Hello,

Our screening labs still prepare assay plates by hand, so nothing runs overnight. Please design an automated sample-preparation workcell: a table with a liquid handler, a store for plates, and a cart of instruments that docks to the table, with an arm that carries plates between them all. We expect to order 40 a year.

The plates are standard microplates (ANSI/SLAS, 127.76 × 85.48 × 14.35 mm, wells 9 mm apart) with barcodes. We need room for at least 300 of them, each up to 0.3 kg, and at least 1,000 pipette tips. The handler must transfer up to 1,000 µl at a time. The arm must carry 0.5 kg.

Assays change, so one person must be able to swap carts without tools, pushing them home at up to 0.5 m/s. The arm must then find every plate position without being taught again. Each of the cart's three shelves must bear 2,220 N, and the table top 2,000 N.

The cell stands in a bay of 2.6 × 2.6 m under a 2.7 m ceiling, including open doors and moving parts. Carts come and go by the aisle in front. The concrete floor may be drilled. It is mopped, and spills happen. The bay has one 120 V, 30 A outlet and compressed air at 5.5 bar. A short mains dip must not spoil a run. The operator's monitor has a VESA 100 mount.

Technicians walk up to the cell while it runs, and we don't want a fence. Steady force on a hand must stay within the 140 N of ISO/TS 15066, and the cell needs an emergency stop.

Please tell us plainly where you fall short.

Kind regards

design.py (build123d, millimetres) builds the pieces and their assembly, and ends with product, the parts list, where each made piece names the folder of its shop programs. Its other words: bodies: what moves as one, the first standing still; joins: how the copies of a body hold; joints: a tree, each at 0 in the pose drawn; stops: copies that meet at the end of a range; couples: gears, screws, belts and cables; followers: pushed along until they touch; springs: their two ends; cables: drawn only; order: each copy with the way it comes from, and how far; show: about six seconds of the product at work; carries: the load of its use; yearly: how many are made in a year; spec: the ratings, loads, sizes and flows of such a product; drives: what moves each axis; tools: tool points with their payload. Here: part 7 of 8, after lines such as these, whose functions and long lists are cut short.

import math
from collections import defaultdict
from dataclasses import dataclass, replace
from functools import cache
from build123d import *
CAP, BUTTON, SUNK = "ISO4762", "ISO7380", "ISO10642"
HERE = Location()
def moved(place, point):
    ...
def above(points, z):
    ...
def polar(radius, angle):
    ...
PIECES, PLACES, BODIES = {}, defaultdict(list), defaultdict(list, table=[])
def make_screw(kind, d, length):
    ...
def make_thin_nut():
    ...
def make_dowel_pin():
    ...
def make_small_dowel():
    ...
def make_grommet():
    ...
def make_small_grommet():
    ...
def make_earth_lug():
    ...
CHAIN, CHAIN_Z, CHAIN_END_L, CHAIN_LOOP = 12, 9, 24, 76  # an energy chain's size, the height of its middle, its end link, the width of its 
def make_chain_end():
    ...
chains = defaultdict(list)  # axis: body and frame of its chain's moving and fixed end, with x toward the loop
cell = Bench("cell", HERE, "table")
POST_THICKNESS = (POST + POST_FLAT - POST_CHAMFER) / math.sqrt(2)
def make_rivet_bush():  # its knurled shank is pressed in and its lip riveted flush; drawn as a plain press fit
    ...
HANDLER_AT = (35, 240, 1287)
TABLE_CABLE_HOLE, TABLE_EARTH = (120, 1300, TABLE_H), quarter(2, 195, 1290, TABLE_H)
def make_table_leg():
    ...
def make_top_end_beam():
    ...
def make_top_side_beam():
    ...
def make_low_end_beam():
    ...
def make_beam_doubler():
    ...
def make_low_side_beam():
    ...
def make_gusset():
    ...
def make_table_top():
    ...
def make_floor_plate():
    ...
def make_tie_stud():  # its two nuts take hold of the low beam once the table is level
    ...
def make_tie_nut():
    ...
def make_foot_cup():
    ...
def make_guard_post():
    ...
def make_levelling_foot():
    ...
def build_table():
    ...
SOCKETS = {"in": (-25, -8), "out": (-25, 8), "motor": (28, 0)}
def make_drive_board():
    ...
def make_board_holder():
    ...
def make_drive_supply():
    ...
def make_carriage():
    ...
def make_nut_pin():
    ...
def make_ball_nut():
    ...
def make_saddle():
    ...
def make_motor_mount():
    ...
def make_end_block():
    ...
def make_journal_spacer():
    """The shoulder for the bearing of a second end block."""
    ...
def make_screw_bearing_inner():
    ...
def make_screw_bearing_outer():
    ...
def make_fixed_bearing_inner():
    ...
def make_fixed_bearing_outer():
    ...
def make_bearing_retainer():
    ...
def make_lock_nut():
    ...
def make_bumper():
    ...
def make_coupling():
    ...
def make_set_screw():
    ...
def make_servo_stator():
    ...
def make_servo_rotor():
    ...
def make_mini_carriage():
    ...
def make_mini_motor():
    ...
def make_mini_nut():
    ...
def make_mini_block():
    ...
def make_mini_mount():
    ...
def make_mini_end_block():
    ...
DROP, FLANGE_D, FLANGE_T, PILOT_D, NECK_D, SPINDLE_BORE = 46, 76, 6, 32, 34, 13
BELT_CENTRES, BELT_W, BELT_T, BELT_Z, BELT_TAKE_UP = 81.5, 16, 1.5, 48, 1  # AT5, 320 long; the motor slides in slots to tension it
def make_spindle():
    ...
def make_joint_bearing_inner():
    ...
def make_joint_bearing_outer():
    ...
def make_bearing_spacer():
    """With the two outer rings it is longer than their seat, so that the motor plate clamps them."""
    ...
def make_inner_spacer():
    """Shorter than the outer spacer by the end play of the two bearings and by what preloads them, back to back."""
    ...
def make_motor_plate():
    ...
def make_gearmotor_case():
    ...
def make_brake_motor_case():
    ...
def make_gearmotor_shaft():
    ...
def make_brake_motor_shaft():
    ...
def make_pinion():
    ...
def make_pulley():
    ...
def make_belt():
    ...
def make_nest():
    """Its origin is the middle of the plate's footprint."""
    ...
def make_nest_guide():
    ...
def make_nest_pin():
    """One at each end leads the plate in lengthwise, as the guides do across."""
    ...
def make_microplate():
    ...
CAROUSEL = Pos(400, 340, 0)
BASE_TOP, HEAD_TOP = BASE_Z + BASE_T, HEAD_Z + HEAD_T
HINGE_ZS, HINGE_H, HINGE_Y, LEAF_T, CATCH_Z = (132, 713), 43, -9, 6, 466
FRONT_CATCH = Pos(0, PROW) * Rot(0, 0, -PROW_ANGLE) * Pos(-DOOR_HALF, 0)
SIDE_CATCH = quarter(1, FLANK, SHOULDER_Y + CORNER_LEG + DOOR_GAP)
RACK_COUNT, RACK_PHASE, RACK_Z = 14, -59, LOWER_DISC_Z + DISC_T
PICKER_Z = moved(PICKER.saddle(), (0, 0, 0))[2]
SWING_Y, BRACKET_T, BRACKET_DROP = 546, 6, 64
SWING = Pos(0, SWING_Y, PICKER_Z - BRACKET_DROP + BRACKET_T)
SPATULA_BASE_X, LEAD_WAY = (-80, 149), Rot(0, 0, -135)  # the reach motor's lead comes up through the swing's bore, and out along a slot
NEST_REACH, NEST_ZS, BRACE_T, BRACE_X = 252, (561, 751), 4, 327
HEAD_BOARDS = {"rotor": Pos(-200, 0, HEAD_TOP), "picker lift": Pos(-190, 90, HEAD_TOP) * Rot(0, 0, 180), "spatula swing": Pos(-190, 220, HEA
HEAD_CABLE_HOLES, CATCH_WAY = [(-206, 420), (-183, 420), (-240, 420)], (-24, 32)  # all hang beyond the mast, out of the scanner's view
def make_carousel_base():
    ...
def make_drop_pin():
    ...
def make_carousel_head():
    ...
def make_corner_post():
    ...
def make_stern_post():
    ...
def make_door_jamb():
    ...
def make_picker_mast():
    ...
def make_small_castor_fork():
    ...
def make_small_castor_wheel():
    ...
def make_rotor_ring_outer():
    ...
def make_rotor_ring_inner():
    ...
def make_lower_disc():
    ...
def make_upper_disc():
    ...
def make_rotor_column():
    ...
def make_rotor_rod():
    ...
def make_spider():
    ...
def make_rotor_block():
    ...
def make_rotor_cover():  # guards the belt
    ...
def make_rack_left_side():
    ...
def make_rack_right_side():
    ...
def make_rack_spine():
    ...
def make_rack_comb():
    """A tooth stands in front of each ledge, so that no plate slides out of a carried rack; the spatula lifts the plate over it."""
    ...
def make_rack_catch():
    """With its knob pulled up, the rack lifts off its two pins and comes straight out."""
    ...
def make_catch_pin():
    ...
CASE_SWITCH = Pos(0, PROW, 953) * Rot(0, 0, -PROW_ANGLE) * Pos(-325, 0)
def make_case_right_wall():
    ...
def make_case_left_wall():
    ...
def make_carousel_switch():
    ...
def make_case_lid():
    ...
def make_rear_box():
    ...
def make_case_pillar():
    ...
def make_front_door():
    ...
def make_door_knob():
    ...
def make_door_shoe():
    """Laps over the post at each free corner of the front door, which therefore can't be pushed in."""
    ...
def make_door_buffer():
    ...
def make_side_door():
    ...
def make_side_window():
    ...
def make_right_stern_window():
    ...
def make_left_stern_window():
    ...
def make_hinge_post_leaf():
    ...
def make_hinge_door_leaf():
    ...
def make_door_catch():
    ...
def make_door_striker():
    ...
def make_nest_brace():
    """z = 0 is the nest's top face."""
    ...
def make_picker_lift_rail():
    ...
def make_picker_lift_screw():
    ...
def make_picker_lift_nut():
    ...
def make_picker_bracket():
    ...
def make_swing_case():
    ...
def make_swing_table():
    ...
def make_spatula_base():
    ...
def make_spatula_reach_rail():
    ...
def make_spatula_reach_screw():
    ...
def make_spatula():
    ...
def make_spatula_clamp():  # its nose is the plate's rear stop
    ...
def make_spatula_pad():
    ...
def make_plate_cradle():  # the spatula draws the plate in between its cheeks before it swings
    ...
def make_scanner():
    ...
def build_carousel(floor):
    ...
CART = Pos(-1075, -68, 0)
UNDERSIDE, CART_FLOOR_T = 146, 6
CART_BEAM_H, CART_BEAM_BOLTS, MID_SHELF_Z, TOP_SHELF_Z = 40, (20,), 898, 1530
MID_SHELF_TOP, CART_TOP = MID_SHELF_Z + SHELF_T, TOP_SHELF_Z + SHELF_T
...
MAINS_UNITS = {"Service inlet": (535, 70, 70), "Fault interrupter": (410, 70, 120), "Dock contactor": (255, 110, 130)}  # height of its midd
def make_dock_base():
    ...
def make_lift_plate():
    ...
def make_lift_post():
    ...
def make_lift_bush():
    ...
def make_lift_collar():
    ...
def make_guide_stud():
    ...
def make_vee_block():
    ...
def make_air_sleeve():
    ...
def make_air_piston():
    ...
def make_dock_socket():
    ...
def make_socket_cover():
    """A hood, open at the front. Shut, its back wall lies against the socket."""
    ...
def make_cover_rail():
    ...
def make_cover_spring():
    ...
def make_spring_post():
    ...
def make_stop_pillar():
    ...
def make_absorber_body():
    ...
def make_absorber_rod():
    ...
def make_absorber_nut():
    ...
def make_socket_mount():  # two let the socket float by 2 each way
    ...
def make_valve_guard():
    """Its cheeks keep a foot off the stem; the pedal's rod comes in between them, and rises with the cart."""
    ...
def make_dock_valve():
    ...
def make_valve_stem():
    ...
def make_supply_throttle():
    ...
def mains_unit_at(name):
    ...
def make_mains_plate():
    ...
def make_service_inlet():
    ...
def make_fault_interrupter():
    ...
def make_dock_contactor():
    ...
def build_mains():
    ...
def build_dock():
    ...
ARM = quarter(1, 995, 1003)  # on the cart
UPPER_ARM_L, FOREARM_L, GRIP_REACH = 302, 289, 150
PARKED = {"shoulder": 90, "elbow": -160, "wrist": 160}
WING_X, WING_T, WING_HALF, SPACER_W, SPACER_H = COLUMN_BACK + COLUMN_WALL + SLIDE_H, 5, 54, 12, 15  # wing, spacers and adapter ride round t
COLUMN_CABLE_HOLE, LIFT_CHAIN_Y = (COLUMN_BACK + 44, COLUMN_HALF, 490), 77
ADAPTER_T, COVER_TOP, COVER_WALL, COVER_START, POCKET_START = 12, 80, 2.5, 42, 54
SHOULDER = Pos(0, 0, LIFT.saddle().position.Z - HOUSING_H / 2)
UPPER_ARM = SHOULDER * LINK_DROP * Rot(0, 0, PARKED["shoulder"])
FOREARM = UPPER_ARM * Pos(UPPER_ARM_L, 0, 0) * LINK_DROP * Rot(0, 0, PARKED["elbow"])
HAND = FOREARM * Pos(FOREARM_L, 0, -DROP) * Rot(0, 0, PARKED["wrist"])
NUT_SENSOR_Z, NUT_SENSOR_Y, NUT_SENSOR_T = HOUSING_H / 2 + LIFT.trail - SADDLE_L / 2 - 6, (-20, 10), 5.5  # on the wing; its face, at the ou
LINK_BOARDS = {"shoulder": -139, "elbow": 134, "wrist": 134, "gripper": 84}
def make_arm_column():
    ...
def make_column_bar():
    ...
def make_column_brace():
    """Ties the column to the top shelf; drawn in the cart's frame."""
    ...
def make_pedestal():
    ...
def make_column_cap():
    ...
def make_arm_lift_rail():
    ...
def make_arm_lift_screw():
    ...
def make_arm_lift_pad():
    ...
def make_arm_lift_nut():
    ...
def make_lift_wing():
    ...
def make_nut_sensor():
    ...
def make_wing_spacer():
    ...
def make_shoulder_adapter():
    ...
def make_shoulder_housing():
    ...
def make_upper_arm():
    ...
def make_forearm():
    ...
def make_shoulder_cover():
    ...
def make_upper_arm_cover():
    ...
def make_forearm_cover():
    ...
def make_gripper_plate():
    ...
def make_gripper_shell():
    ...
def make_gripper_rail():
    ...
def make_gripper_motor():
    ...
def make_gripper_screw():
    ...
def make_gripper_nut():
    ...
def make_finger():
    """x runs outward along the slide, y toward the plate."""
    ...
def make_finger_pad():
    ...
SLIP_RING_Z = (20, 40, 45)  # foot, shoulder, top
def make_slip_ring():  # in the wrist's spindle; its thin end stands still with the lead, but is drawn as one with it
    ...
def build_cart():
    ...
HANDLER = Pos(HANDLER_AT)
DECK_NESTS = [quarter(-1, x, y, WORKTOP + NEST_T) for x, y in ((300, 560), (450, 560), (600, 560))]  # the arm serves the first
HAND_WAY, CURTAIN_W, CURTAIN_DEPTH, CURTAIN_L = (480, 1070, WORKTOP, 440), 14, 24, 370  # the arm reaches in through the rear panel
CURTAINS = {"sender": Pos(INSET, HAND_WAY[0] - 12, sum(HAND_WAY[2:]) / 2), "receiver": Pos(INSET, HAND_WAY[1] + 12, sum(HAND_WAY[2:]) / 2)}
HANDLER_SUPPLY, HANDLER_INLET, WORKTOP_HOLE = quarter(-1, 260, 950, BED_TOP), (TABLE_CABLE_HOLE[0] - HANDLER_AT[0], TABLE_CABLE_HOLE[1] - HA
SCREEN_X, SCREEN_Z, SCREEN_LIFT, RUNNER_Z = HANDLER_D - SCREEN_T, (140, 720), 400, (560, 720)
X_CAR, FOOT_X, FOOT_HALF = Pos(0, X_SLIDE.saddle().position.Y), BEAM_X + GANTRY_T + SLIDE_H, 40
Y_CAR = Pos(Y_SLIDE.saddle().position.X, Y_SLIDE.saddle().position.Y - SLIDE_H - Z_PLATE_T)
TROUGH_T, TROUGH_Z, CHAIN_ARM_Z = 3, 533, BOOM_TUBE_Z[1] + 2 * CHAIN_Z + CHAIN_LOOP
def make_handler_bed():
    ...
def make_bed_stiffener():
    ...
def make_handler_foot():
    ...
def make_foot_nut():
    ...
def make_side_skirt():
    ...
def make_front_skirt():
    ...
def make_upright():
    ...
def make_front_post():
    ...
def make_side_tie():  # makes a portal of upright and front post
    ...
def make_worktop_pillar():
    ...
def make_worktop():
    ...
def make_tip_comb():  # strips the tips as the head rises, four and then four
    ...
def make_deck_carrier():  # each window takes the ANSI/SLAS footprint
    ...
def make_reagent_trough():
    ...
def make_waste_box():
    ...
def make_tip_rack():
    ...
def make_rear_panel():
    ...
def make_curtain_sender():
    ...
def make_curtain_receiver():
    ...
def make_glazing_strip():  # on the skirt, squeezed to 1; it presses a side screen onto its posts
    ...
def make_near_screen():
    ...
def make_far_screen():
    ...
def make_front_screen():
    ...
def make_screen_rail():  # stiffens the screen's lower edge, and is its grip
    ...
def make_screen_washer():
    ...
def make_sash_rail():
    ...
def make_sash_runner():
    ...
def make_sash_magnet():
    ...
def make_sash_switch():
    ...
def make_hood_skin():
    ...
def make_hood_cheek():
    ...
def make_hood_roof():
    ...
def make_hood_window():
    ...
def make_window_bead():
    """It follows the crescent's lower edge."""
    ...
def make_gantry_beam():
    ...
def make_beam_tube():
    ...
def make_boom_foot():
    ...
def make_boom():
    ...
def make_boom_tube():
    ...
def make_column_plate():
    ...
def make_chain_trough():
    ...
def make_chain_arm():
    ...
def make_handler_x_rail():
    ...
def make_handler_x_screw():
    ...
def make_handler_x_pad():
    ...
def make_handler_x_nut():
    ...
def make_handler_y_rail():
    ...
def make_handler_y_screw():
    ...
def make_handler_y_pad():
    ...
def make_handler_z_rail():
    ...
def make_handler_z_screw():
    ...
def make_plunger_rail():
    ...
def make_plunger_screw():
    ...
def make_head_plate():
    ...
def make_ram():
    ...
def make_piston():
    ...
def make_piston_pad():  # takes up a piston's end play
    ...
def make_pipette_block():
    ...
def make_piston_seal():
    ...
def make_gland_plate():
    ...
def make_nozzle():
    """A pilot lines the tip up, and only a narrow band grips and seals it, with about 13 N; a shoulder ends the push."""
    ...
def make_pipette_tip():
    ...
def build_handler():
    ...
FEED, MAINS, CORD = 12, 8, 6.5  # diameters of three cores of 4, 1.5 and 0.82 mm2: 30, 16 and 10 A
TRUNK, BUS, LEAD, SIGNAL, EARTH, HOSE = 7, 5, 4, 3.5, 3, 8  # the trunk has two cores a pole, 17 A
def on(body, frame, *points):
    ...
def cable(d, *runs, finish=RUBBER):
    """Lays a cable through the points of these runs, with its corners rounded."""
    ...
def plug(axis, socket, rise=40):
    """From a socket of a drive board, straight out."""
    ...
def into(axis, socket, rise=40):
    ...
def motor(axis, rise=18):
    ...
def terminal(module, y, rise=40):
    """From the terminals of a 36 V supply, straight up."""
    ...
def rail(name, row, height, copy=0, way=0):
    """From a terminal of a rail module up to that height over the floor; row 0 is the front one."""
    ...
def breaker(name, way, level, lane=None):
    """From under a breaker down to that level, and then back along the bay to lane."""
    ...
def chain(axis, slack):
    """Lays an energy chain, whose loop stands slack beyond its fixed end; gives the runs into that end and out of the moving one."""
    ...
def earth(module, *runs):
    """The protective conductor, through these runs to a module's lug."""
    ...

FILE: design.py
def wire_bay():
    cart = lambda *points: on("cart", CART, *points)
    dock_plug = lambda k, height: on("cart", DOCK * CONNECTOR_AT, (0, 13 * k - 26, UNDERSIDE), (0, 13 * k - 26, height))
    ups = lambda x, loop: on("cart", CART * UPS_AT, (x, UPS_L + loop, 44), (x, UPS_L, 44))
    level = UPS_AT.position.Z + 44
    cable(FEED, dock_plug(0, 320), rail("Terminal block", 1, 320)[::-1])
    cable(FEED, breaker("Breaker", 0, 235, 560), cart((680, 680, 300)), rail("Terminal block", 0, 300)[::-1])
    cable(FEED, breaker("Breaker", 1, level, UPS_L + 110), ups(-160, 110))
    cable(FEED, breaker("Fault breaker", 0, level + 14, UPS_L + 70), ups(180, 70))
    cable(MAINS, breaker("Fault breaker", 1, 262), breaker("Branch breakers", 2.5, 262)[::-1])  # two single cores of 4 mm2
    earth("cart", rail("Terminal block", 1, 240, way=5), cart((700, 890, 240)))
    earth("shelf", rail("Terminal block", 0, 398, way=5), cart((*RISER_HOLES[1], 398), (*RISER_HOLES[1], 930)))
    cable(MAINS, breaker("Branch breakers", 0, 240, 560), cart((700, 690, 315)), rail("Contactor", 0, 315)[::-1])
    cable(CORD, breaker("Branch breakers", 1, 240, 560), cart((720, 690, 325)), rail("Logic supply", 0, 325)[::-1])
    cable(MAINS, rail("Contactor", 1, 270), rail("Contactor", 1, 270, copy=1, way=1)[::-1])
    cable(MAINS, rail("Contactor", 0, 335, copy=1), terminal("cart", -40, 161)[::-1])
    cable(MAINS, rail("Contactor", 0, 345, copy=1, way=1), dock_plug(1, 345)[::-1])
    for k, name in enumerate(("Safety relay", "Curtain relay", "Bus coupler", "Network switch")):
        cable(SIGNAL, rail("Logic supply", 1, 280 + 6 * k, way=max(2 - k, 0)), rail(name, 1, 280 + 6 * k, way=1)[::-1])
    for k in range(2):
        cable(SIGNAL, rail("Safety relay", 0, 290 + 6 * k, way=k), rail("Contactor", 0, 290 + 6 * k, copy=k, way=3)[::-1])
    cable(SIGNAL, rail("Safety relay", 1, 355), dock_plug(2, 355)[::-1])
    cable(SIGNAL, rail("Bus coupler", 1, 362), dock_plug(3, 362)[::-1])
    cable(SIGNAL, rail("Safety relay", 1, 314, way=2), terminal("cart", 28, 140)[::-1])  # the drives' stop and release lines
    cable(SIGNAL, rail("Safety relay", 0, 282, way=3), rail("Curtain relay", 0, 282, way=1)[::-1])  # and their branch for the handler
    cable(BUS, rail("Curtain relay", 1, 369), dock_plug(4, 369)[::-1])
    cable(SIGNAL, rail("Bus coupler", 1, 306, way=2), terminal("cart", 40, 132)[::-1])
    cable(SIGNAL, rail("Bus coupler", 0, 285, way=5), rail("Network switch", 0, 285)[::-1])
    cable(SIGNAL, rail("Safety relay", 0, 365), cart((BUTTON_AT[0], 500, 365), (BUTTON_AT[0], 80, BUTTON_AT[2]), (BUTTON_AT[0], 28, BUTTON_AT[2])))

    def riser(hole, k, height, top):
        x, y, _ = Vector(RISER_HOLES[hole]) + polar(8.5, 60 * k)
        return cart(*[(x, 260, height)] * (hole == 0), (x, y, height), (x, y, top))

    box = CART * CART_CORNERS[1] * STOP_BOX
    cable(SIGNAL, rail("Safety relay", 0, 372, way=1), riser(0, 3, 372, 1276), on("cart", box, (0, POST_THICKNESS + 14, 0), (0, 0, 0)))
    cable(SIGNAL, rail("Bus coupler", 0, 378), riser(0, 4, 378, 1510), cart((BEACON_HOLE[0], 45, 1510), (*BEACON_HOLE, 1510), (*BEACON_HOLE, 1560), (BEACON_HOLE[0] - 23, BEACON_HOLE[1] - 22, 1560)))
    cable(SIGNAL, rail("Network switch", 0, 384, way=2), riser(0, 2, 384, 1380), cart((930, 150, 1380), (930, 150, COMPUTER_Z)))
    cable(SIGNAL, rail("Logic supply", 0, 390, way=2), riser(0, 1, 390, 1390), cart((945, 170, 1390), (945, 170, COMPUTER_Z)))
    cable(BUS, cart((915, COMPUTER_Y[0], 1450), (915, 70, 1450), (915, 60, 1300)), on("cart", CART * CONSOLE * MONITOR, (90, 110, -60), (90, MONITOR_BACK, -60)))
    branch = lambda way, level: breaker("Branch breakers", way, level, 400)
    cable(CORD, branch(2, 200), riser(1, 1, 200, 480), cart((900, 680, 480), (280, 680, 520), (280, CENTRIFUGE_Y[1] - 4, 520)))
    cable(CORD, branch(3, 210), riser(1, 2, 210, 500), cart((900, 597, 500), (860, 597, 500)))
    cable(CORD, branch(4, 220), riser(1, 3, 220, 1010), cart((880, 590, 1010), (880, 540, 1010)))
    cable(CORD, branch(5, 250), riser(1, 0, 250, 945), cart((880, 600, 945), (280, 600, 945), (280, 420, 945)))
    cable(CORD, cart((250, 420, 940), (250, 460, 940), (250, 460, 995), (250, 420, 995)))
    cable(CORD, branch(6, 240), riser(1, 5, 240, 1470), cart((900, 582, 1470), (500, 420, 1470), moved(TURNTABLE, (0, 0, -72))), on("turntable", CART * TURNTABLE, (0, 0, 30), (0, 0, SEALER_Z[0] - CART_TOP)))
    cable(TRUNK, terminal("cart", 10, 216), riser(1, 4, 390, 1130), into("rotator", "in", 53))
    cable(LEAD, plug("rotator", "motor", 30), cart((880, 590, 1153), (870, 700, 1165)), motor("rotator", 40))
    cable(SIGNAL, plug("rotator", "out", 30), cart((640, 544, 1153), (640, 544, 1210), (640, 572, 1210), (613, 572, 1210)))  # the hotel's scanner


def wire_arm():
    arm, (x, y, z) = CART * ARM, COLUMN_CABLE_HOLE
    fixed = lambda *points: on("cart", arm, *points)
    cable(TRUNK, terminal("cart", -10, 180), on("cart", CART, (*DECK_HOLE, 354), (*DECK_HOLE, z)), fixed((x - 4, y + 30, z)), into("arm lift", "in", 24))
    cable(LEAD, plug("arm lift", "motor", 30), motor("arm lift", 15))
    inlet, outlet = chain("arm lift", 340)
    cable(TRUNK, plug("arm lift", "out", 32), fixed((x + 4, y + 28, z), (x + 12, y + 5, z + 150), (x + 12, y + 5, TOP_SHELF_Z + 2)), inlet)
    cable(TRUNK, outlet, on("arm lift", arm * SHOULDER, (LINK_BOARDS["shoulder"] - SOCKETS["in"][1], LIFT_CHAIN_Y, 50)), into("shoulder", "in"))
    hole, (moving_end, fixed_end) = (DECK_HOLE[0] - 8, DECK_HOLE[1]), chains["arm lift"]
    beside = [(x, 4, CHAIN_Z + 4) for x in (-68, CHAIN_END_L / 2)]  # the nut sensor's lead lies beside the trunk in the chain
    cable(SIGNAL, rail("Safety relay", 0, 404, way=2), on("cart", CART, (*hole, 404), (*hole, z + 40)), fixed((x + 3, y + 5, z + 150), (x + 3, y + 5, TOP_SHELF_Z + 20)), on(*fixed_end, *beside))
    cable(SIGNAL, on(*moving_end, *beside[::-1]), on("arm lift", arm * SHOULDER, *((WING_X + dx, y, NUT_SENSOR_Z) for dx, y in ((WING_T / 2, LIFT_CHAIN_Y), (WING_T / 2, 31), (-NUT_SENSOR_T / 2, 21), (-NUT_SENSOR_T / 2, NUT_SENSOR_Y[1])))))
    over = COVER_TOP - 8
    links = {"shoulder": ("arm lift", arm * SHOULDER, 0), "elbow": ("shoulder", arm * UPPER_ARM, UPPER_ARM_L), "wrist": ("elbow", arm * FOREARM, FOREARM_L)}
    for axis, (body, frame, length) in links.items():
        cable(LEAD, plug(axis, "motor", 52), on(body, frame, (length - BELT_CENTRES - 48, 0, 62)), motor(axis, 17))
    for axis, following, board in (("shoulder", "elbow", "elbow"), ("elbow", "wrist", "gripper")):
        (body, frame, length), (next_body, next_frame, _) = links[axis], links[following]
        cable(BUS, plug(axis, "out", over - 9.6), on(body, frame, (length, 0, over)), on(next_body, next_frame, (0, 0, 16), (POCKET_START - 14, 0, 16), (POCKET_START + 8, 0, 48)), into(board, "in", 42))
    cable(BUS, plug("gripper", "out", 58), into("wrist", "in", 58))
    body, frame, length = links["wrist"]
    cable(LEAD, plug("gripper", "motor", over - 9.6), on(body, frame, (length, 0, over), (length, 0, SLIP_RING_Z[2])))
    cable(LEAD, on("wrist", arm * HAND, (0, 0, DROP + SLIP_RING_Z[0]), (0, 0, -28), (8, -75, -28)), motor("gripper", 14))


def wire_handler():
    fixed = lambda *points: on("table", HANDLER, *points)
    boom, column = (lambda *points: on("handler x", HANDLER * X_CAR, *points)), (lambda *points: on("handler y", HANDLER * Y_CAR, *points))
    cable(TRUNK, terminal("handler", 30), fixed((170, 1090, 74), (170, 76, 74), (*WORKTOP_HOLE, 74), (*WORKTOP_HOLE, 620), (145, 76, 720), (145, 50, 819)), into("handler x", "in", 46))
    earth("handler", terminal("handler", -45, 20), fixed((HANDLER_SUPPLY.position.X - 45, 1085, 54.5), (145, 1085, 54.5)))
    earth("table", terminal("handler", -15, 24), fixed((245, 1110, 58), (HANDLER_INLET[0] + 1, 1110, 58), (HANDLER_INLET[0] + 1, HANDLER_INLET[1] + 8, 45), (HANDLER_INLET[0] + 1, HANDLER_INLET[1] + 8, -25)))
    cable(LEAD, plug("handler x", "motor", 55), motor("handler x", 25))
    inlet, outlet = chain("handler x", 260)
    cable(TRUNK, plug("handler x", "out", 80), fixed((156, 105, 680), (121, 105, TROUGH_Z + CHAIN_Z)), inlet)
    cable(TRUNK, outlet, boom((136, -50, 700), (136, -50, 976)), into("handler y", "in"))
    cable(LEAD, plug("handler y", "motor", 55), boom((20, -22, 991)), motor("handler y", 26))
    inlet, outlet = chain("handler y", 175)
    cable(BUS, plug("handler y", "out"), boom((280, 93, 976)), inlet)
    cable(BUS, outlet, column((-50, -66, 1015)), into("handler z", "in", 60))
    cable(LEAD, plug("handler z", "motor", 55), motor("handler z", 25))
    cable(BUS, plug("handler z", "out", 50), column((-58, -56, 844), (-58, 50, 800)), into("plunger", "in", 34))
    cable(LEAD, plug("plunger", "motor", 25), column((28, 41, 700), (-58, 41, 700), (-58, -30, 700), (-58, -30, 500)), on("handler z", HANDLER * Y_CAR, (-58, -88, 500)), motor("plunger", 36))


def wire_carousel():
    fixed, level = (lambda *points: on("table", CAROUSEL, *points)), HEAD_TOP + 46
    cable(TRUNK, terminal("carousel", 30, 70), fixed((-120, -60, HEAD_TOP + 92)), into("rotor", "in", 86))
    earth("carousel", terminal("carousel", -45, 30), fixed((85, 130, HEAD_TOP + 52)))
    for a, b in zip(HEAD_BOARDS, list(HEAD_BOARDS)[1:]):
        cable(TRUNK, plug(a, "out"), into(b, "in"))
    cable(LEAD, plug("rotor", "motor", 60), fixed((-129, 0, HEAD_TOP + 66)), motor("rotor", 16.5))
    cable(LEAD, plug("picker lift", "motor", 76), fixed((-230, 448, 964)), motor("picker lift", 17))
    (swing, y), (reach, _), _ = HEAD_CABLE_HOLES
    loop, tie = 465, PICKER_Z + 25  # the loops hang from the head, and are tied to the top of the picker's bracket
    hang = lambda x, dy=0: fixed((x, 340 + dy, level + dy), (x, y + dy, level + dy), (x, y + dy, 850), (x, y + dy, loop + dy))
    carried = lambda *points: on("picker lift", CAROUSEL, *points)
    cable(LEAD, plug("spatula swing", "motor"), hang(swing), carried((swing, 476, loop), (swing, 476, tie + 12), (-176, 470, tie + 12), (-176, 470, 672), (-120, 594, 672)), motor("spatula swing", 30))
    under, bore = SWING.position.Z - 75, moved(SWING * LEAD_WAY, (-4, 0, 0))[:2]  # the lead takes the swing as a twist along the bore
    cable(LEAD, plug("spatula reach", "motor"), hang(reach, -2), carried((reach, 492, loop - 2), (reach, 492, tie + 6), (-170, 466, tie + 6), (-170, 466, under), (*bore, under)),
          on("spatula swing", CAROUSEL * SWING * LEAD_WAY, (-4, 0, 7), (20, 0, 7), (38, 0, 22)), on("spatula swing", CAROUSEL * SWING, (-46, -32, 35), (-84, -46, 35)), motor("spatula reach", 27))
    cable(SIGNAL, plug("spatula reach", "out", 50), hang(reach, 2.2)[1:], carried((reach, 460, loop + 2.2), (reach, 460, tie + 20), (-112, 484, tie + 20), (-112, 496, 720), (-88, 496, 720)))


def wire_dock():
    dock, table = (lambda *points: on("table", DOCK, *points)), (lambda *points: on("table", HERE, *points))
    store, handler = (lambda *points: on("table", CAROUSEL, *points)), (lambda *points: on("table", HANDLER, *points))
    x, y, _ = CONNECTOR_AT.position
    inlet_x, inlet_y = HEAD_CABLE_HOLES[2]

    def umbilical(k):
        """From the dock's socket out at its rear, and across to the table's low beam."""
        s, pole = 9 * k, (x + 6 * (-1) ** k, y + 28 - 7 * k)
        return on("dock lift", DOCK, (*pole, LIFT_TOP), (*pole, 45)) + dock((x + 10 - s, 1040, 20), (x + 10 - s, 1284 - s / 2, 16))

    def to_handler(k, dx, dy):
        hole, leg = (TABLE_CABLE_HOLE[0] + dx, TABLE_CABLE_HOLE[1] + dy), 75 + 9 * min(k, 3)
        return umbilical(k) + table((leg, 1284 - 4.5 * k, 16), (leg, 1325, 60), (leg, 1325, 1120), (*hole, 1180), (*hole, HANDLER_AT[2] + 60))

    def to_carousel(k, dx, dy, top):
        lane, hole = inlet_x + dx, inlet_y + dy
        return umbilical(k) + table((85 + 9 * k, 1284 - 4.5 * k, 16)) + store((lane, 760, 16 + dy), (lane, 480 + dy, 16 + dy), (lane, 480 + dy, 150), (lane, hole, 230), (lane, hole, top))

    cable(MAINS, to_handler(0, -5, 0), terminal("handler", -30, 38)[::-1])
    cable(SIGNAL, to_handler(1, 6, -3), handler((140, 1040, 60), (140, 260, 60), (758, 260, 60), (758, 80, 60), (758, 80, 562)))
    cable(SIGNAL, to_handler(2, 6, 3), handler((150, 1070, 84)), terminal("handler", 10, 50)[::-1])
    sender, receiver = (on("table", HANDLER * place, *((CURTAIN_DEPTH / 2, 0, -CURTAIN_L / 2 - drop) for drop in (40, 0))) for place in CURTAINS.values())
    cable(SIGNAL, to_handler(7, 0, -8)[:-1], handler((HANDLER_INLET[0], HANDLER_INLET[1] - 8, 48)), receiver)
    cable(SIGNAL, [(body, point - Vector(6, 0, 0)) for body, point in receiver[::-1]], sender)
    cable(MAINS, to_carousel(3, 0, 0, 995), store((-290, 300, 995), (-290, -150, 953)), on("table", CAROUSEL * CASE_SWITCH, (-10, 70, 0), (-10, 25, 0)))
    cable(CORD, on("table", CAROUSEL * CASE_SWITCH, (10, 25, 0), (10, 70, 0)), store((100, -130, 985)), terminal("carousel", -30, 81)[::-1])
    for k, (catch, past) in enumerate(((FRONT_CATCH, (-300, 380)), (SIDE_CATCH, (280, 300)))):
        cable(SIGNAL, to_carousel(4 + k, 14 * k - 7, 0, 985), store((*past, 985)), on("table", CAROUSEL * catch, (*CATCH_WAY, 985), (*CATCH_WAY, CATCH_Z + 27), (CATCH_WAY[0], 0, CATCH_Z + 27)))
    cable(SIGNAL, to_carousel(6, 0, 7.5, 1005), store((-60, 300, 1005)), terminal("carousel", 10, 101)[::-1])
    gland = lambda name, end, dx=0: on("table", mains_unit_at(name), (dx, end * MAINS_UNITS[name][2] / 2, MAINS_UNIT_Z))

    def from_contactor(dx, lane, turn):
        """Down to the floor, under the table's low beam and along the back of the dock."""
        down_x, down_y, _ = moved(MAINS_PLATE, (dx, 0, MAINS_UNIT_Z))
        return gland("Dock contactor", -1, dx) + table((down_x, down_y, 150), (55, lane, 95), (55, lane, 17)) + dock((turn, lane, 17))

    for upper, lower in zip(MAINS_UNITS, list(MAINS_UNITS)[1:]):
        cable(FEED, gland(upper, -1), gland(lower, 1))
    cable(FEED, from_contactor(0, 1316, x - 62), dock((x - 62, y + 40, 17)), on("dock lift", DOCK, (x - 62, y - 27, 36), (x, y - 27, 36), (x, y - 27, LIFT_TOP)))
    cable(SIGNAL, from_contactor(30, 1326, x - 74), dock((x - 74, y + 60, 17)), on("dock lift", DOCK, (x - 74, y + 30, 56), (x - 9, y + 30, 56), (x - 9, y + 30, LIFT_TOP)))  # the coil's loop
    earth("dock", from_contactor(-30, 1307, -45), dock((-45, 1020, 13), (-75, 1020, 13)))
    valve, ports, _ = moved(VALVE_AT, (0, VALVE_BACK, 0))
    (left, near), (right, _), (rear, far) = AIR_SPRINGS
    hose = lambda *points: cable(HOSE, dock(*above(points, 35)), finish="blue plastic")
    hose((valve - 5, ports), (valve - 5, 600), moved(THROTTLE_AT, (0, -90, 0)), moved(THROTTLE_AT, (0, -20, 0)))
    hose((valve - 18, ports), (valve - 18, near), (left + 70, near))
    hose((valve + 18, ports), (valve + 18, near), (right - 70, near))
    hose((valve + 7, ports), (valve + 7, far), (rear - 70, far))
    cable(SIGNAL, dock((valve - 10, ports, 20), (valve - 10, 700, 20)), on("dock lift", DOCK, (x + 9, y - 20, 40), (x + 9, y - 20, LIFT_TOP)))  # the valve's pressure switch




def arm_pose(shoulder, elbow, wrist):
    """Angles from the stretched pose."""
    return {axis: round(angle - PARKED[axis], 2) for axis, angle in zip(PARKED, (shoulder, elbow, wrist))}


def reaching(place, heading, bend):
    """The pose that holds a plate over that place, with the hand at that angle to the stretched pose; bend is the elbow's sign."""
    x, y, _ = ((CART * ARM).inverse() * place).position - Vector(polar(GRIP_REACH, heading))
    elbow = bend * math.acos((x * x + y * y - UPPER_ARM_L**2 - FOREARM_L**2) / (2 * UPPER_ARM_L * FOREARM_L))
    shoulder = math.atan2(y, x) - math.atan2(FOREARM_L * math.sin(elbow), UPPER_ARM_L + FOREARM_L * math.cos(elbow))
    return arm_pose(math.degrees(shoulder), math.degrees(elbow), heading - math.degrees(shoulder + elbow))


FOLDED, HALF_OPEN = arm_pose(*PARKED.values()), arm_pose(-14, -128, 52)
AT_READER, BEFORE_READER = (reaching(CART * Pos(665, y), 180, 1) for y in (610, 760))
AT_CAROUSEL, AT_HANDLER = reaching(CAROUSEL * Pos(NEST_REACH, SWING_Y), -90, -1), reaching(HANDLER * DECK_NESTS[0], -180, -1)
STATION = (90 - RACK_PHASE) % (360 / RACK_COUNT) + 3 * 360 / RACK_COUNT  # a rack faces the picker
SHOW = [
    {"move": {"pedal": PEDAL_STROKE}, "seconds": 0.2},
    {"move": {"pedal": 0, "dock lift": DOCK_RANGE[1], "front screen": SCREEN_LIFT}, "seconds": 0.3},
    {"move": {"rotor": STATION, "arm lift": -294, "gripper": 8, **BEFORE_READER}, "seconds": 0.8},
    {"move": {"handler x": 88.5, **AT_READER}, "seconds": 0.3},
    {"move": {"gripper": -7, **BEFORE_READER}, "seconds": 0.3},
    {"move": {"picker lift": 344.5, "arm lift": -504, **FOLDED}, "seconds": 0.7},
    {"move": {"spatula swing": -90, "handler z": 236, "rotator": 180, **HALF_OPEN}, "seconds": 0.5},
    {"move": {"spatula reach": 170, "plunger": 30, "gripper": 8, **AT_CAROUSEL}, "seconds": 0.5},
    {"move": {"picker lift": 349, "plunger": -6, "arm lift": -550}, "seconds": 0.3},
    {"move": {"picker lift": 344.5, "handler z": 0, "gripper": -7}, "seconds": 0.3},
    {"move": {"spatula reach": 0, "handler y": 150, "arm lift": -504}, "seconds": 0.3},
    {"move": {"spatula swing": 0, "handler z": 236, **HALF_OPEN}, "seconds": 0.4},
    {"move": {"picker lift": 190, "plunger": 30, "rotator": 0, **FOLDED}, "seconds": 0.5},
    {"move": {"picker lift": 0, "handler z": 0, "arm lift": 131}, "seconds": 0.6},
    {"move": HALF_OPEN, "seconds": 0.4},
    {"move": AT_HANDLER, "seconds": 0.4},
    {"move": {"arm lift": 98}, "seconds": 0.2},
    {"move": {"gripper": 8}, "seconds": 0.2},
]

# ================================================================ The whole cell

floor_plate = cell.put("Floor plate")
build_dock()
build_table()
build_mains()
build_handler()
build_carousel(floor_plate)
build_cart()
for wire in (wire_bay, wire_arm, wire_handler, wire_carousel, wire_dock):
    wire()

if __name__ == "__main__":
    assembly = Compound(children=[
        *[place * make_floor_plate() for place in PLACES["Floor plate"]],  # Floor plate
        *[place * make_dock_base() for place in PLACES["Dock base"]],  # Dock base
        *[place * make_lift_post() for place in PLACES["Lift post"]],  # Lift post
        *[place * make_air_sleeve() for place in PLACES["Air sleeve"]],  # Air sleeve
        *[place * make_air_piston() for place in PLACES["Air piston"]],  # Air piston
        *[place * make_dock_valve() for place in PLACES["Dock valve"]],  # Dock valve
        *[place * make_valve_stem() for place in PLACES["Valve stem"]],  # Valve stem
        *[place * make_valve_guard() for place in PLACES["Valve guard"]],  # Valve guard
        *[place * make_earth_lug() for place in PLACES["Earth lug"]],  # Earth lug
        *[place * make_supply_throttle() for place in PLACES["Supply throttle"]],  # Supply throttle
        *[place * make_lift_plate() for place in PLACES["Lift plate"]],  # Lift plate
        *[place * make_lift_bush() for place in PLACES["Lift bush"]],  # Lift bush
        *[place * make_guide_stud() for place in PLACES["Guide stud"]],  # Guide stud
        *[place * make_vee_block() for place in PLACES["Vee block"]],  # Vee block
        *[place * make_socket_mount() for place in PLACES["Socket mount"]],  # Socket mount
        *[place * make_dock_socket() for place in PLACES["Dock socket"]],  # Dock socket

        *[place * make_dowel_pin() for place in PLACES["Dowel pin"]],  # Dowel pin
        *[place * make_cover_rail() for place in PLACES["Cover rail"]],  # Cover rail
        *[place * make_mini_carriage() for place in PLACES["Mini carriage"]],  # Mini carriage
        *[place * make_socket_cover() for place in PLACES["Socket cover"]],  # Socket cover
        *[place * make_spring_post() for place in PLACES["Spring post"]],  # Spring post
        *[place * make_cover_spring() for place in PLACES["Cover spring"]],  # Cover spring
        *[place * make_lift_collar() for place in PLACES["Lift collar"]],  # Lift collar
        *[place * make_stop_pillar() for place in PLACES["Stop pillar"]],  # Stop pillar
        *[place * make_absorber_body() for place in PLACES["Absorber body"]],  # Absorber body
        *[place * make_absorber_rod() for place in PLACES["Absorber rod"]],  # Absorber rod
        *[place * make_absorber_nut() for place in PLACES["Absorber nut"]],  # Absorber nut
        *[place * make_table_leg() for place in PLACES["Table leg"]],  # Table leg
        *[place * make_top_end_beam() for place in PLACES["Top end beam"]],  # Top end beam
        *[place * make_rivet_bush() for place in PLACES["Rivet bush"]],  # Rivet bush
        *[place * make_gusset() for place in PLACES["Gusset"]],  # Gusset
        *[place * make_top_side_beam() for place in PLACES["Top side beam"]],  # Top side beam
        *[place * make_low_side_beam() for place in PLACES["Low side beam"]],  # Low side beam
        *[place * make_low_end_beam() for place in PLACES["Low end beam"]],  # Low end beam
        *[place * make_beam_doubler() for place in PLACES["Beam doubler"]],  # Beam doubler
        *[place * make_thin_nut() for place in PLACES["Thin nut"]],  # Thin nut
        *[place * make_levelling_foot() for place in PLACES["Levelling foot"]],  # Levelling foot
        *[place * make_table_top() for place in PLACES["Table top"]],  # Table top
        *[place * make_grommet() for place in PLACES["Grommet"]],  # Grommet
        *[place * make_guard_post() for place in PLACES["Guard post"]],  # Guard post
        *[place * make_tie_stud() for place in PLACES["Tie stud"]],  # Tie stud
        *[place * make_tie_nut() for place in PLACES["Tie nut"]],  # Tie nut
        *[place * make_mains_plate() for place in PLACES["Mains plate"]],  # Mains plate
        *[place * make_service_inlet() for place in PLACES["Service inlet"]],  # Service inlet
        *[place * make_fault_interrupter() for place in PLACES["Fault interrupter"]],  # Fault interrupter
        *[place * make_dock_contactor() for place in PLACES["Dock contactor"]],  # Dock contactor
        *[place * make_handler_bed() for place in PLACES["Handler bed"]],  # Handler bed
        *[place * make_upright() for place in PLACES["Upright"]],  # Upright
        *[place * make_front_post() for place in PLACES["Front post"]],  # Front post
        *[place * make_worktop_pillar() for place in PLACES["Worktop pillar"]],  # Worktop pillar
        *[place * make_drive_supply() for place in PLACES["Drive supply"]],  # Drive supply
        *[place * make_bed_stiffener() for place in PLACES["Bed stiffener"]],  # Bed stiffener
        *[place * make_foot_nut() for place in PLACES["Foot nut"]],  # Foot nut
        *[place * make_handler_foot() for place in PLACES["Handler foot"]],  # Handler foot
        *[place * make_worktop() for place in PLACES["Worktop"]],  # Worktop
        *[place * make_case_pillar() for place in PLACES["Case pillar"]],  # Case pillar
        *[place * make_tip_comb() for place in PLACES["Tip comb"]],  # Tip comb
        *[place * make_deck_carrier() for place in PLACES["Deck carrier"]],  # Deck carrier
        *[place * make_nest() for place in PLACES["Nest"]],  # Nest
        *[place * make_nest_guide() for place in PLACES["Nest guide"]],  # Nest guide
        *[place * make_nest_pin() for place in PLACES["Nest pin"]],  # Nest pin
        *[place * make_waste_box() for place in PLACES["Waste box"]],  # Waste box
        *[place * make_microplate() for place in PLACES["Microplate"]],  # Microplate
        *[place * make_tip_rack() for place in PLACES["Tip rack"]],  # Tip rack
        *[place * make_reagent_trough() for place in PLACES["Reagent trough"]],  # Reagent trough
        *[place * make_gantry_beam() for place in PLACES["Gantry beam"]],  # Gantry beam
        *[place * make_small_dowel() for place in PLACES["Small dowel"]],  # Small dowel
        *[place * make_handler_x_rail() for place in PLACES["Handler x rail"]],  # Handler x rail
        *[place * make_carriage() for place in PLACES["Carriage"]],  # Carriage
        *[place * make_handler_x_screw() for place in PLACES["Handler x screw"]],  # Handler x screw
        *[place * make_handler_x_pad() for place in PLACES["Handler x pad"]],  # Handler x pad
        *[place * make_handler_x_nut() for place in PLACES["Handler x nut"]],  # Handler x nut
        *[place * make_saddle() for place in PLACES["Saddle"]],  # Saddle
        *[place * make_screw_bearing_outer() for place in PLACES["Screw bearing outer"]],  # Screw bearing outer
        *[place * make_screw_bearing_inner() for place in PLACES["Screw bearing inner"]],  # Screw bearing inner
        *[place * make_end_block() for place in PLACES["End block"]],  # End block
        *[place * make_motor_mount() for place in PLACES["Motor mount"]],  # Motor mount
        *[place * make_fixed_bearing_outer() for place in PLACES["Fixed bearing outer"]],  # Fixed bearing outer
        *[place * make_fixed_bearing_inner() for place in PLACES["Fixed bearing inner"]],  # Fixed bearing inner
        *[place * make_bearing_retainer() for place in PLACES["Bearing retainer"]],  # Bearing retainer
        *[place * make_lock_nut() for place in PLACES["Lock nut"]],  # Lock nut
        *[place * make_bumper() for place in PLACES["Bumper"]],  # Bumper
        *[place * make_coupling() for place in PLACES["Coupling"]],  # Coupling
        *[place * make_servo_stator() for place in PLACES["Servo stator"]],  # Servo stator
        *[place * make_servo_rotor() for place in PLACES["Servo rotor"]],  # Servo rotor
        *[place * make_set_screw() for place in PLACES["Set screw"]],  # Set screw
        *[place * make_beam_tube() for place in PLACES["Beam tube"]],  # Beam tube
        *[place * make_board_holder() for place in PLACES["Board holder"]],  # Board holder
        *[place * make_drive_board() for place in PLACES["Drive board"]],  # Drive board
        *[place * make_boom_foot() for place in PLACES["Boom foot"]],  # Boom foot
        *[place * make_chain_end() for place in PLACES["Chain end"]],  # Chain end
        *[place * make_boom() for place in PLACES["Boom"]],  # Boom
        *[place * make_handler_y_rail() for place in PLACES["Handler y rail"]],  # Handler y rail
        *[place * make_handler_y_screw() for place in PLACES["Handler y screw"]],  # Handler y screw
        *[place * make_handler_y_pad() for place in PLACES["Handler y pad"]],  # Handler y pad
        *[place * make_ball_nut() for place in PLACES["Ball nut"]],  # Ball nut
        *[place * make_boom_tube() for place in PLACES["Boom tube"]],  # Boom tube
        *[place * make_column_plate() for place in PLACES["Column plate"]],  # Column plate
        *[place * make_handler_z_rail() for place in PLACES["Handler z rail"]],  # Handler z rail
        *[place * make_handler_z_screw() for place in PLACES["Handler z screw"]],  # Handler z screw
        *[place * make_chain_arm() for place in PLACES["Chain arm"]],  # Chain arm
        *[place * make_head_plate() for place in PLACES["Head plate"]],  # Head plate
        *[place * make_plunger_rail() for place in PLACES["Plunger rail"]],  # Plunger rail
        *[place * make_mini_mount() for place in PLACES["Mini mount"]],  # Mini mount
        *[place * make_mini_motor() for place in PLACES["Mini motor"]],  # Mini motor
        *[place * make_plunger_screw() for place in PLACES["Plunger screw"]],  # Plunger screw
        *[place * make_mini_nut() for place in PLACES["Mini nut"]],  # Mini nut
        *[place * make_mini_block() for place in PLACES["Mini block"]],  # Mini block
        *[place * make_mini_end_block() for place in PLACES["Mini end block"]],  # Mini end block
        *[place * make_ram() for place in PLACES["Ram"]],  # Ram
        *[place * make_piston_pad() for place in PLACES["Piston pad"]],  # Piston pad
        *[place * make_piston() for place in PLACES["Piston"]],  # Piston
        *[place * make_gland_plate() for place in PLACES["Gland plate"]],  # Gland plate
        *[place * make_pipette_block() for place in PLACES["Pipette block"]],  # Pipette block
        *[place * make_piston_seal() for place in PLACES["Piston seal"]],  # Piston seal
        *[place * make_nozzle() for place in PLACES["Nozzle"]],  # Nozzle
        *[place * make_pipette_tip() for place in PLACES["Pipette tip"]],  # Pipette tip
        *[place * make_chain_trough() for place in PLACES["Chain trough"]],  # Chain trough
        *[place * make_rear_panel() for place in PLACES["Rear panel"]],  # Rear panel
        *[place * make_curtain_sender() for place in PLACES["Curtain sender"]],  # Curtain sender
        *[place * make_curtain_receiver() for place in PLACES["Curtain receiver"]],  # Curtain receiver
        *[place * make_near_screen() for place in PLACES["Near screen"]],  # Near screen
        *[place * make_side_tie() for place in PLACES["Side tie"]],  # Side tie
        *[place * make_far_screen() for place in PLACES["Far screen"]],  # Far screen
        *[place * make_side_skirt() for place in PLACES["Side skirt"]],  # Side skirt
        *[place * make_glazing_strip() for place in PLACES["Glazing strip"]],  # Glazing strip
        *[place * make_front_skirt() for place in PLACES["Front skirt"]],  # Front skirt
        *[place * make_sash_rail() for place in PLACES["Sash rail"]],  # Sash rail
        *[place * make_sash_runner() for place in PLACES["Sash runner"]],  # Sash runner
        *[place * make_sash_switch() for place in PLACES["Sash switch"]],  # Sash switch
        *[place * make_front_screen() for place in PLACES["Front screen"]],  # Front screen
        *[place * make_screen_rail() for place in PLACES["Screen rail"]],  # Screen rail
        *[place * make_sash_magnet() for place in PLACES["Sash magnet"]],  # Sash magnet
        *[place * make_screen_washer() for place in PLACES["Screen washer"]],  # Screen washer
        *[place * make_hood_skin() for place in PLACES["Hood skin"]],  # Hood skin
        *[place * make_hood_roof() for place in PLACES["Hood roof"]],  # Hood roof
        *[place * make_hood_cheek() for place in PLACES["Hood cheek"]],  # Hood cheek
        *[place * make_hood_window() for place in PLACES["Hood window"]],  # Hood window
        *[place * make_window_bead() for place in PLACES["Window bead"]],  # Window bead
        *[place * make_foot_cup() for place in PLACES["Foot cup"]],  # Foot cup
        *[place * make_carousel_base() for place in PLACES["Carousel base"]],  # Carousel base
        *[place * make_lower_disc() for place in PLACES["Lower disc"]],  # Lower disc
        *[place * make_rotor_column() for place in PLACES["Rotor column"]],  # Rotor column
        *[place * make_rotor_ring_outer() for place in PLACES["Rotor ring outer"]],  # Rotor ring outer
        *[place * make_rotor_ring_inner() for place in PLACES["Rotor ring inner"]],  # Rotor ring inner
        *[place * make_upper_disc() for place in PLACES["Upper disc"]],  # Upper disc
        *[place * make_rotor_rod() for place in PLACES["Rotor rod"]],  # Rotor rod
        *[place * make_rack_spine() for place in PLACES["Rack spine"]],  # Rack spine
        *[place * make_rack_left_side() for place in PLACES["Rack left side"]],  # Rack left side
        *[place * make_rack_comb() for place in PLACES["Rack comb"]],  # Rack comb
        *[place * make_rack_right_side() for place in PLACES["Rack right side"]],  # Rack right side
        *[place * make_rack_catch() for place in PLACES["Rack catch"]],  # Rack catch
        *[place * make_catch_pin() for place in PLACES["Catch pin"]],  # Catch pin
        *[place * make_spider() for place in PLACES["Spider"]],  # Spider
        *[place * make_spindle() for place in PLACES["Spindle"]],  # Spindle
        *[place * make_picker_mast() for place in PLACES["Picker mast"]],  # Picker mast
        *[place * make_picker_lift_rail() for place in PLACES["Picker lift rail"]],  # Picker lift rail
        *[place * make_picker_lift_screw() for place in PLACES["Picker lift screw"]],  # Picker lift screw
        *[place * make_picker_lift_nut() for place in PLACES["Picker lift nut"]],  # Picker lift nut
        *[place * make_picker_bracket() for place in PLACES["Picker bracket"]],  # Picker bracket
        *[place * make_swing_case() for place in PLACES["Swing case"]],  # Swing case
        *[place * make_swing_table() for place in PLACES["Swing table"]],  # Swing table
        *[place * make_scanner() for place in PLACES["Scanner"]],  # Scanner
        *[place * make_spatula_base() for place in PLACES["Spatula base"]],  # Spatula base
        *[place * make_spatula_reach_rail() for place in PLACES["Spatula reach rail"]],  # Spatula reach rail
        *[place * make_spatula_reach_screw() for place in PLACES["Spatula reach screw"]],  # Spatula reach screw
        *[place * make_plate_cradle() for place in PLACES["Plate cradle"]],  # Plate cradle
        *[place * make_spatula() for place in PLACES["Spatula"]],  # Spatula
        *[place * make_spatula_clamp() for place in PLACES["Spatula clamp"]],  # Spatula clamp
        *[place * make_spatula_pad() for place in PLACES["Spatula pad"]],  # Spatula pad
        *[place * make_corner_post() for place in PLACES["Corner post"]],  # Corner post
        *[place * make_stern_post() for place in PLACES["Stern post"]],  # Stern post
        *[place * make_right_stern_window() for place in PLACES["Right stern window"]],  # Right stern window
        *[place * make_left_stern_window() for place in PLACES["Left stern window"]],  # Left stern window
        *[place * make_door_jamb() for place in PLACES["Door jamb"]],  # Door jamb
        *[place * make_small_castor_fork() for place in PLACES["Small castor fork"]],  # Small castor fork
        *[place * make_small_castor_wheel() for place in PLACES["Small castor wheel"]],  # Small castor wheel
        *[place * make_carousel_head() for place in PLACES["Carousel head"]],  # Carousel head
        *[place * make_small_grommet() for place in PLACES["Small grommet"]],  # Small grommet
        *[place * make_door_buffer() for place in PLACES["Door buffer"]],  # Door buffer
        *[place * make_rotor_block() for place in PLACES["Rotor block"]],  # Rotor block
        *[place * make_joint_bearing_outer() for place in PLACES["Joint bearing outer"]],  # Joint bearing outer
        *[place * make_joint_bearing_inner() for place in PLACES["Joint bearing inner"]],  # Joint bearing inner
        *[place * make_bearing_spacer() for place in PLACES["Bearing spacer"]],  # Bearing spacer
        *[place * make_inner_spacer() for place in PLACES["Inner spacer"]],  # Inner spacer
        *[place * make_brake_motor_case() for place in PLACES["Brake motor case"]],  # Brake motor case
        *[place * make_brake_motor_shaft() for place in PLACES["Brake motor shaft"]],  # Brake motor shaft
        *[place * make_motor_plate() for place in PLACES["Motor plate"]],  # Motor plate
        *[place * make_pinion() for place in PLACES["Pinion"]],  # Pinion
        *[place * make_pulley() for place in PLACES["Pulley"]],  # Pulley
        *[place * make_belt() for place in PLACES["Belt"]],  # Belt
        *[place * make_rotor_cover() for place in PLACES["Rotor cover"]],  # Rotor cover
        *[place * make_case_lid() for place in PLACES["Case lid"]],  # Case lid
        *[place * make_case_right_wall() for place in PLACES["Case right wall"]],  # Case right wall
        *[place * make_case_left_wall() for place in PLACES["Case left wall"]],  # Case left wall
        *[place * make_rear_box() for place in PLACES["Rear box"]],  # Rear box
        *[place * make_carousel_switch() for place in PLACES["Carousel switch"]],  # Carousel switch
        *[place * make_nest_brace() for place in PLACES["Nest brace"]],  # Nest brace
        *[place * make_front_door() for place in PLACES["Front door"]],  # Front door
        *[place * make_door_shoe() for place in PLACES["Door shoe"]],  # Door shoe
        *[place * make_door_knob() for place in PLACES["Door knob"]],  # Door knob
        *[place * make_hinge_post_leaf() for place in PLACES["Hinge post leaf"]],  # Hinge post leaf
        *[place * make_hinge_door_leaf() for place in PLACES["Hinge door leaf"]],  # Hinge door leaf
        *[place * make_door_striker() for place in PLACES["Door striker"]],  # Door striker
        *[place * make_door_catch() for place in PLACES["Door catch"]],  # Door catch
        *[place * make_side_door() for place in PLACES["Side door"]],  # Side door
        *[place * make_side_window() for place in PLACES["Side window"]],  # Side window
        *[place * make_drop_pin() for place in PLACES["Drop pin"]],  # Drop pin
        *[place * make_cart_floor() for place in PLACES["Cart floor"]],  # Cart floor
        *[place * make_big_castor_plate() for place in PLACES["Big castor plate"]],  # Big castor plate
        *[place * make_big_castor_fork() for place in PLACES["Big castor fork"]],  # Big castor fork
        *[place * make_big_castor_wheel() for place in PLACES["Big castor wheel"]],  # Big castor wheel
        *[place * make_castor_nut() for place in PLACES["Castor nut"]],  # Castor nut
        *[place * make_floor_rib() for place in PLACES["Floor rib"]],  # Floor rib
        *[place * make_dock_pin() for place in PLACES["Dock pin"]],  # Dock pin
        *[place * make_channel_rail() for place in PLACES["Channel rail"]],  # Channel rail
        *[place * make_washer() for place in PLACES["Washer"]],  # Washer
        *[place * make_buffer() for place in PLACES["Buffer"]],  # Buffer
        *[place * make_dock_plug() for place in PLACES["Dock plug"]],  # Dock plug
        *[place * make_cross_tube() for place in PLACES["Cross tube"]],  # Cross tube
        *[place * make_pedal_guide() for place in PLACES["Pedal guide"]],  # Pedal guide
        *[place * make_pedal_rods() for place in PLACES["Pedal rods"]],  # Pedal rods
        *[place * make_pedal_plate() for place in PLACES["Pedal plate"]],  # Pedal plate
        *[place * make_supply_runner() for place in PLACES["Supply runner"]],  # Supply runner
        *[place * make_din_rail() for place in PLACES["Din rail"]],  # Din rail
        *[place * make_end_clamp() for place in PLACES["End clamp"]],  # End clamp
        *[place * make_contactor() for place in PLACES["Contactor"]],  # Contactor
        *[place * make_logic_supply() for place in PLACES["Logic supply"]],  # Logic supply
        *[place * make_safety_relay() for place in PLACES["Safety relay"]],  # Safety relay
        *[place * make_curtain_relay() for place in PLACES["Curtain relay"]],  # Curtain relay
        *[place * make_bus_coupler() for place in PLACES["Bus coupler"]],  # Bus coupler
        *[place * make_network_switch() for place in PLACES["Network switch"]],  # Network switch
        *[place * make_terminal_block() for place in PLACES["Terminal block"]],  # Terminal block
        *[place * make_post_foot() for place in PLACES["Post foot"]],  # Post foot
        *[place * make_cart_post() for place in PLACES["Cart post"]],  # Cart post
        *[place * make_base_post() for place in PLACES["Base post"]],  # Base post
        *[place * make_rack_panel() for place in PLACES["Rack panel"]],  # Rack panel
        *[place * make_vent_panel() for place in PLACES["Vent panel"]],  # Vent panel
        *[place * make_panel_latch() for place in PLACES["Panel latch"]],  # Panel latch
        *[place * make_latch_knob() for place in PLACES["Latch knob"]],  # Latch knob
        *[place * make_deck_beam() for place in PLACES["Deck beam"]],  # Deck beam
        *[place * make_pivot_screw() for place in PLACES["Pivot screw"]],  # Pivot screw
        *[place * make_latch_cam() for place in PLACES["Latch cam"]],  # Latch cam
        *[place * make_bay_side() for place in PLACES["Bay side"]],  # Bay side
        *[place * make_bay_back() for place in PLACES["Bay back"]],  # Bay back
        *[place * make_reset_button() for place in PLACES["Reset button"]],  # Reset button
        *[place * make_blanking_plate() for place in PLACES["Blanking plate"]],  # Blanking plate
        *[place * make_backup_supply() for place in PLACES["Backup supply"]],  # Backup supply
        *[place * make_cart_deck() for place in PLACES["Cart deck"]],  # Cart deck
        *[place * make_rear_post() for place in PLACES["Rear post"]],  # Rear post
        *[place * make_breaker_hanger() for place in PLACES["Breaker hanger"]],  # Breaker hanger
        *[place * make_breaker_rail() for place in PLACES["Breaker rail"]],  # Breaker rail
        *[place * make_breaker() for place in PLACES["Breaker"]],  # Breaker
        *[place * make_fault_breaker() for place in PLACES["Fault breaker"]],  # Fault breaker
        *[place * make_branch_breakers() for place in PLACES["Branch breakers"]],  # Branch breakers
        *[place * make_hatch_cover() for place in PLACES["Hatch cover"]],  # Hatch cover
        *[place * make_device_plate() for place in PLACES["Device plate"]],  # Device plate
        *[place * make_centrifuge_base() for place in PLACES["Centrifuge base"]],  # Centrifuge base
        *[place * make_centrifuge_hood() for place in PLACES["Centrifuge hood"]],  # Centrifuge hood
        *[place * make_centrifuge_window() for place in PLACES["Centrifuge window"]],  # Centrifuge window
        *[place * make_centrifuge_plug() for place in PLACES["Centrifuge plug"]],  # Centrifuge plug
        *[place * make_instrument_cup() for place in PLACES["Instrument cup"]],  # Instrument cup
        *[place * make_centrifuge_loader() for place in PLACES["Centrifuge loader"]],  # Centrifuge loader
        *[place * make_dispenser_case() for place in PLACES["Dispenser case"]],  # Dispenser case
        *[place * make_dispenser_pump() for place in PLACES["Dispenser pump"]],  # Dispenser pump
        *[place * make_shelf_end_beam() for place in PLACES["Shelf end beam"]],  # Shelf end beam
        *[place * make_shelf_side_beam() for place in PLACES["Shelf side beam"]],  # Shelf side beam
        *[place * make_middle_shelf() for place in PLACES["Middle shelf"]],  # Middle shelf
        *[place * make_reader_pillar() for place in PLACES["Reader pillar"]],  # Reader pillar
        *[place * make_hotel_pillar() for place in PLACES["Hotel pillar"]],  # Hotel pillar
        *[place * make_reader_plate() for place in PLACES["Reader plate"]],  # Reader plate
        *[place * make_hotel_plate() for place in PLACES["Hotel plate"]],  # Hotel plate
        *[place * make_scanner_shield() for place in PLACES["Scanner shield"]],  # Scanner shield
        *[place * make_low_nest_pillar() for place in PLACES["Low nest pillar"]],  # Low nest pillar
        *[place * make_high_nest_pillar() for place in PLACES["High nest pillar"]],  # High nest pillar
        *[place * make_rotator_plate() for place in PLACES["Rotator plate"]],  # Rotator plate
        *[place * make_controller() for place in PLACES["Controller"]],  # Controller
        *[place * make_plate_reader() for place in PLACES["Plate reader"]],  # Plate reader
        *[place * make_tag_plate() for place in PLACES["Tag plate"]],  # Tag plate
        *[place * make_top_shelf() for place in PLACES["Top shelf"]],  # Top shelf
        *[place * make_computer() for place in PLACES["Computer"]],  # Computer
        *[place * make_turntable_ring_outer() for place in PLACES["Turntable ring outer"]],  # Turntable ring outer
        *[place * make_turntable_ring_inner() for place in PLACES["Turntable ring inner"]],  # Turntable ring inner
        *[place * make_turntable() for place in PLACES["Turntable"]],  # Turntable
        *[place * make_fan_guard() for place in PLACES["Fan guard"]],  # Fan guard
        *[place * make_sealer() for place in PLACES["Sealer"]],  # Sealer
        *[place * make_film_roll() for place in PLACES["Film roll"]],  # Film roll
        *[place * make_blue_lamp() for place in PLACES["Blue lamp"]],  # Blue lamp
        *[place * make_green_lamp() for place in PLACES["Green lamp"]],  # Green lamp
        *[place * make_amber_lamp() for place in PLACES["Amber lamp"]],  # Amber lamp
        *[place * make_red_lamp() for place in PLACES["Red lamp"]],  # Red lamp
        *[place * make_beacon_cap() for place in PLACES["Beacon cap"]],  # Beacon cap
        *[place * make_beacon_pole() for place in PLACES["Beacon pole"]],  # Beacon pole
        *[place * make_stop_box() for place in PLACES["Stop box"]],  # Stop box
        *[place * make_stop_button() for place in PLACES["Stop button"]],  # Stop button
        *[place * make_handle_tube() for place in PLACES["Handle tube"]],  # Handle tube
        *[place * make_handle_bracket() for place in PLACES["Handle bracket"]],  # Handle bracket
        *[place * make_handle_cap() for place in PLACES["Handle cap"]],  # Handle cap
        *[place * make_console_arm() for place in PLACES["Console arm"]],  # Console arm
        *[place * make_monitor() for place in PLACES["Monitor"]],  # Monitor
        *[place * make_monitor_screen() for place in PLACES["Monitor screen"]],  # Monitor screen
        *[place * make_clamp_cap() for place in PLACES["Clamp cap"]],  # Clamp cap
        *[place * make_keyboard() for place in PLACES["Keyboard"]],  # Keyboard
        *[place * make_mouse() for place in PLACES["Mouse"]],  # Mouse
        *[place * make_gripper_plate() for place in PLACES["Gripper plate"]],  # Gripper plate
        *[place * make_gripper_rail() for place in PLACES["Gripper rail"]],  # Gripper rail
        *[place * make_gripper_motor() for place in PLACES["Gripper motor"]],  # Gripper motor
        *[place * make_gripper_screw() for place in PLACES["Gripper screw"]],  # Gripper screw
        *[place * make_gripper_nut() for place in PLACES["Gripper nut"]],  # Gripper nut
        *[place * make_gripper_shell() for place in PLACES["Gripper shell"]],  # Gripper shell
        *[place * make_finger() for place in PLACES["Finger"]],  # Finger
        *[place * make_finger_pad() for place in PLACES["Finger pad"]],  # Finger pad
        *[place * make_forearm() for place in PLACES["Forearm"]],  # Forearm
        *[place * make_gearmotor_case() for place in PLACES["Gearmotor case"]],  # Gearmotor case
        *[place * make_gearmotor_shaft() for place in PLACES["Gearmotor shaft"]],  # Gearmotor shaft
        *[place * make_slip_ring() for place in PLACES["Slip ring"]],  # Slip ring
        *[place * make_forearm_cover() for place in PLACES["Forearm cover"]],  # Forearm cover
        *[place * make_upper_arm() for place in PLACES["Upper arm"]],  # Upper arm
        *[place * make_upper_arm_cover() for place in PLACES["Upper arm cover"]],  # Upper arm cover
        *[place * make_shoulder_housing() for place in PLACES["Shoulder housing"]],  # Shoulder housing
        *[place * make_shoulder_adapter() for place in PLACES["Shoulder adapter"]],  # Shoulder adapter
        *[place * make_arm_column() for place in PLACES["Arm column"]],  # Arm column
        *[place * make_arm_lift_rail() for place in PLACES["Arm lift rail"]],  # Arm lift rail
        *[place * make_arm_lift_screw() for place in PLACES["Arm lift screw"]],  # Arm lift screw
        *[place * make_arm_lift_pad() for place in PLACES["Arm lift pad"]],  # Arm lift pad
        *[place * make_arm_lift_nut() for place in PLACES["Arm lift nut"]],  # Arm lift nut
        *[place * make_nut_pin() for place in PLACES["Nut pin"]],  # Nut pin
        *[place * make_journal_spacer() for place in PLACES["Journal spacer"]],  # Journal spacer
        *[place * make_lift_wing() for place in PLACES["Lift wing"]],  # Lift wing
        *[place * make_wing_spacer() for place in PLACES["Wing spacer"]],  # Wing spacer
        *[place * make_nut_sensor() for place in PLACES["Nut sensor"]],  # Nut sensor
        *[place * make_pedestal() for place in PLACES["Pedestal"]],  # Pedestal
        *[place * make_column_bar() for place in PLACES["Column bar"]],  # Column bar
        *[place * make_column_cap() for place in PLACES["Column cap"]],  # Column cap
        *[place * make_shoulder_cover() for place in PLACES["Shoulder cover"]],  # Shoulder cover
        *[place * make_column_brace() for place in PLACES["Column brace"]],  # Column brace
        *[place * make_screw(BUTTON, 3, 8) for place in PLACES["Button screw M3x8"]],  # Button screw M3x8
        *[place * make_screw(BUTTON, 4, 6) for place in PLACES["Button screw M4x6"]],  # Button screw M4x6
        *[place * make_screw(BUTTON, 4, 8) for place in PLACES["Button screw M4x8"]],  # Button screw M4x8
        *[place * make_screw(BUTTON, 4, 10) for place in PLACES["Button screw M4x10"]],  # Button screw M4x10

        *[place * make_screw(BUTTON, 4, 12) for place in PLACES["Button screw M4x12"]],  # Button screw M4x12
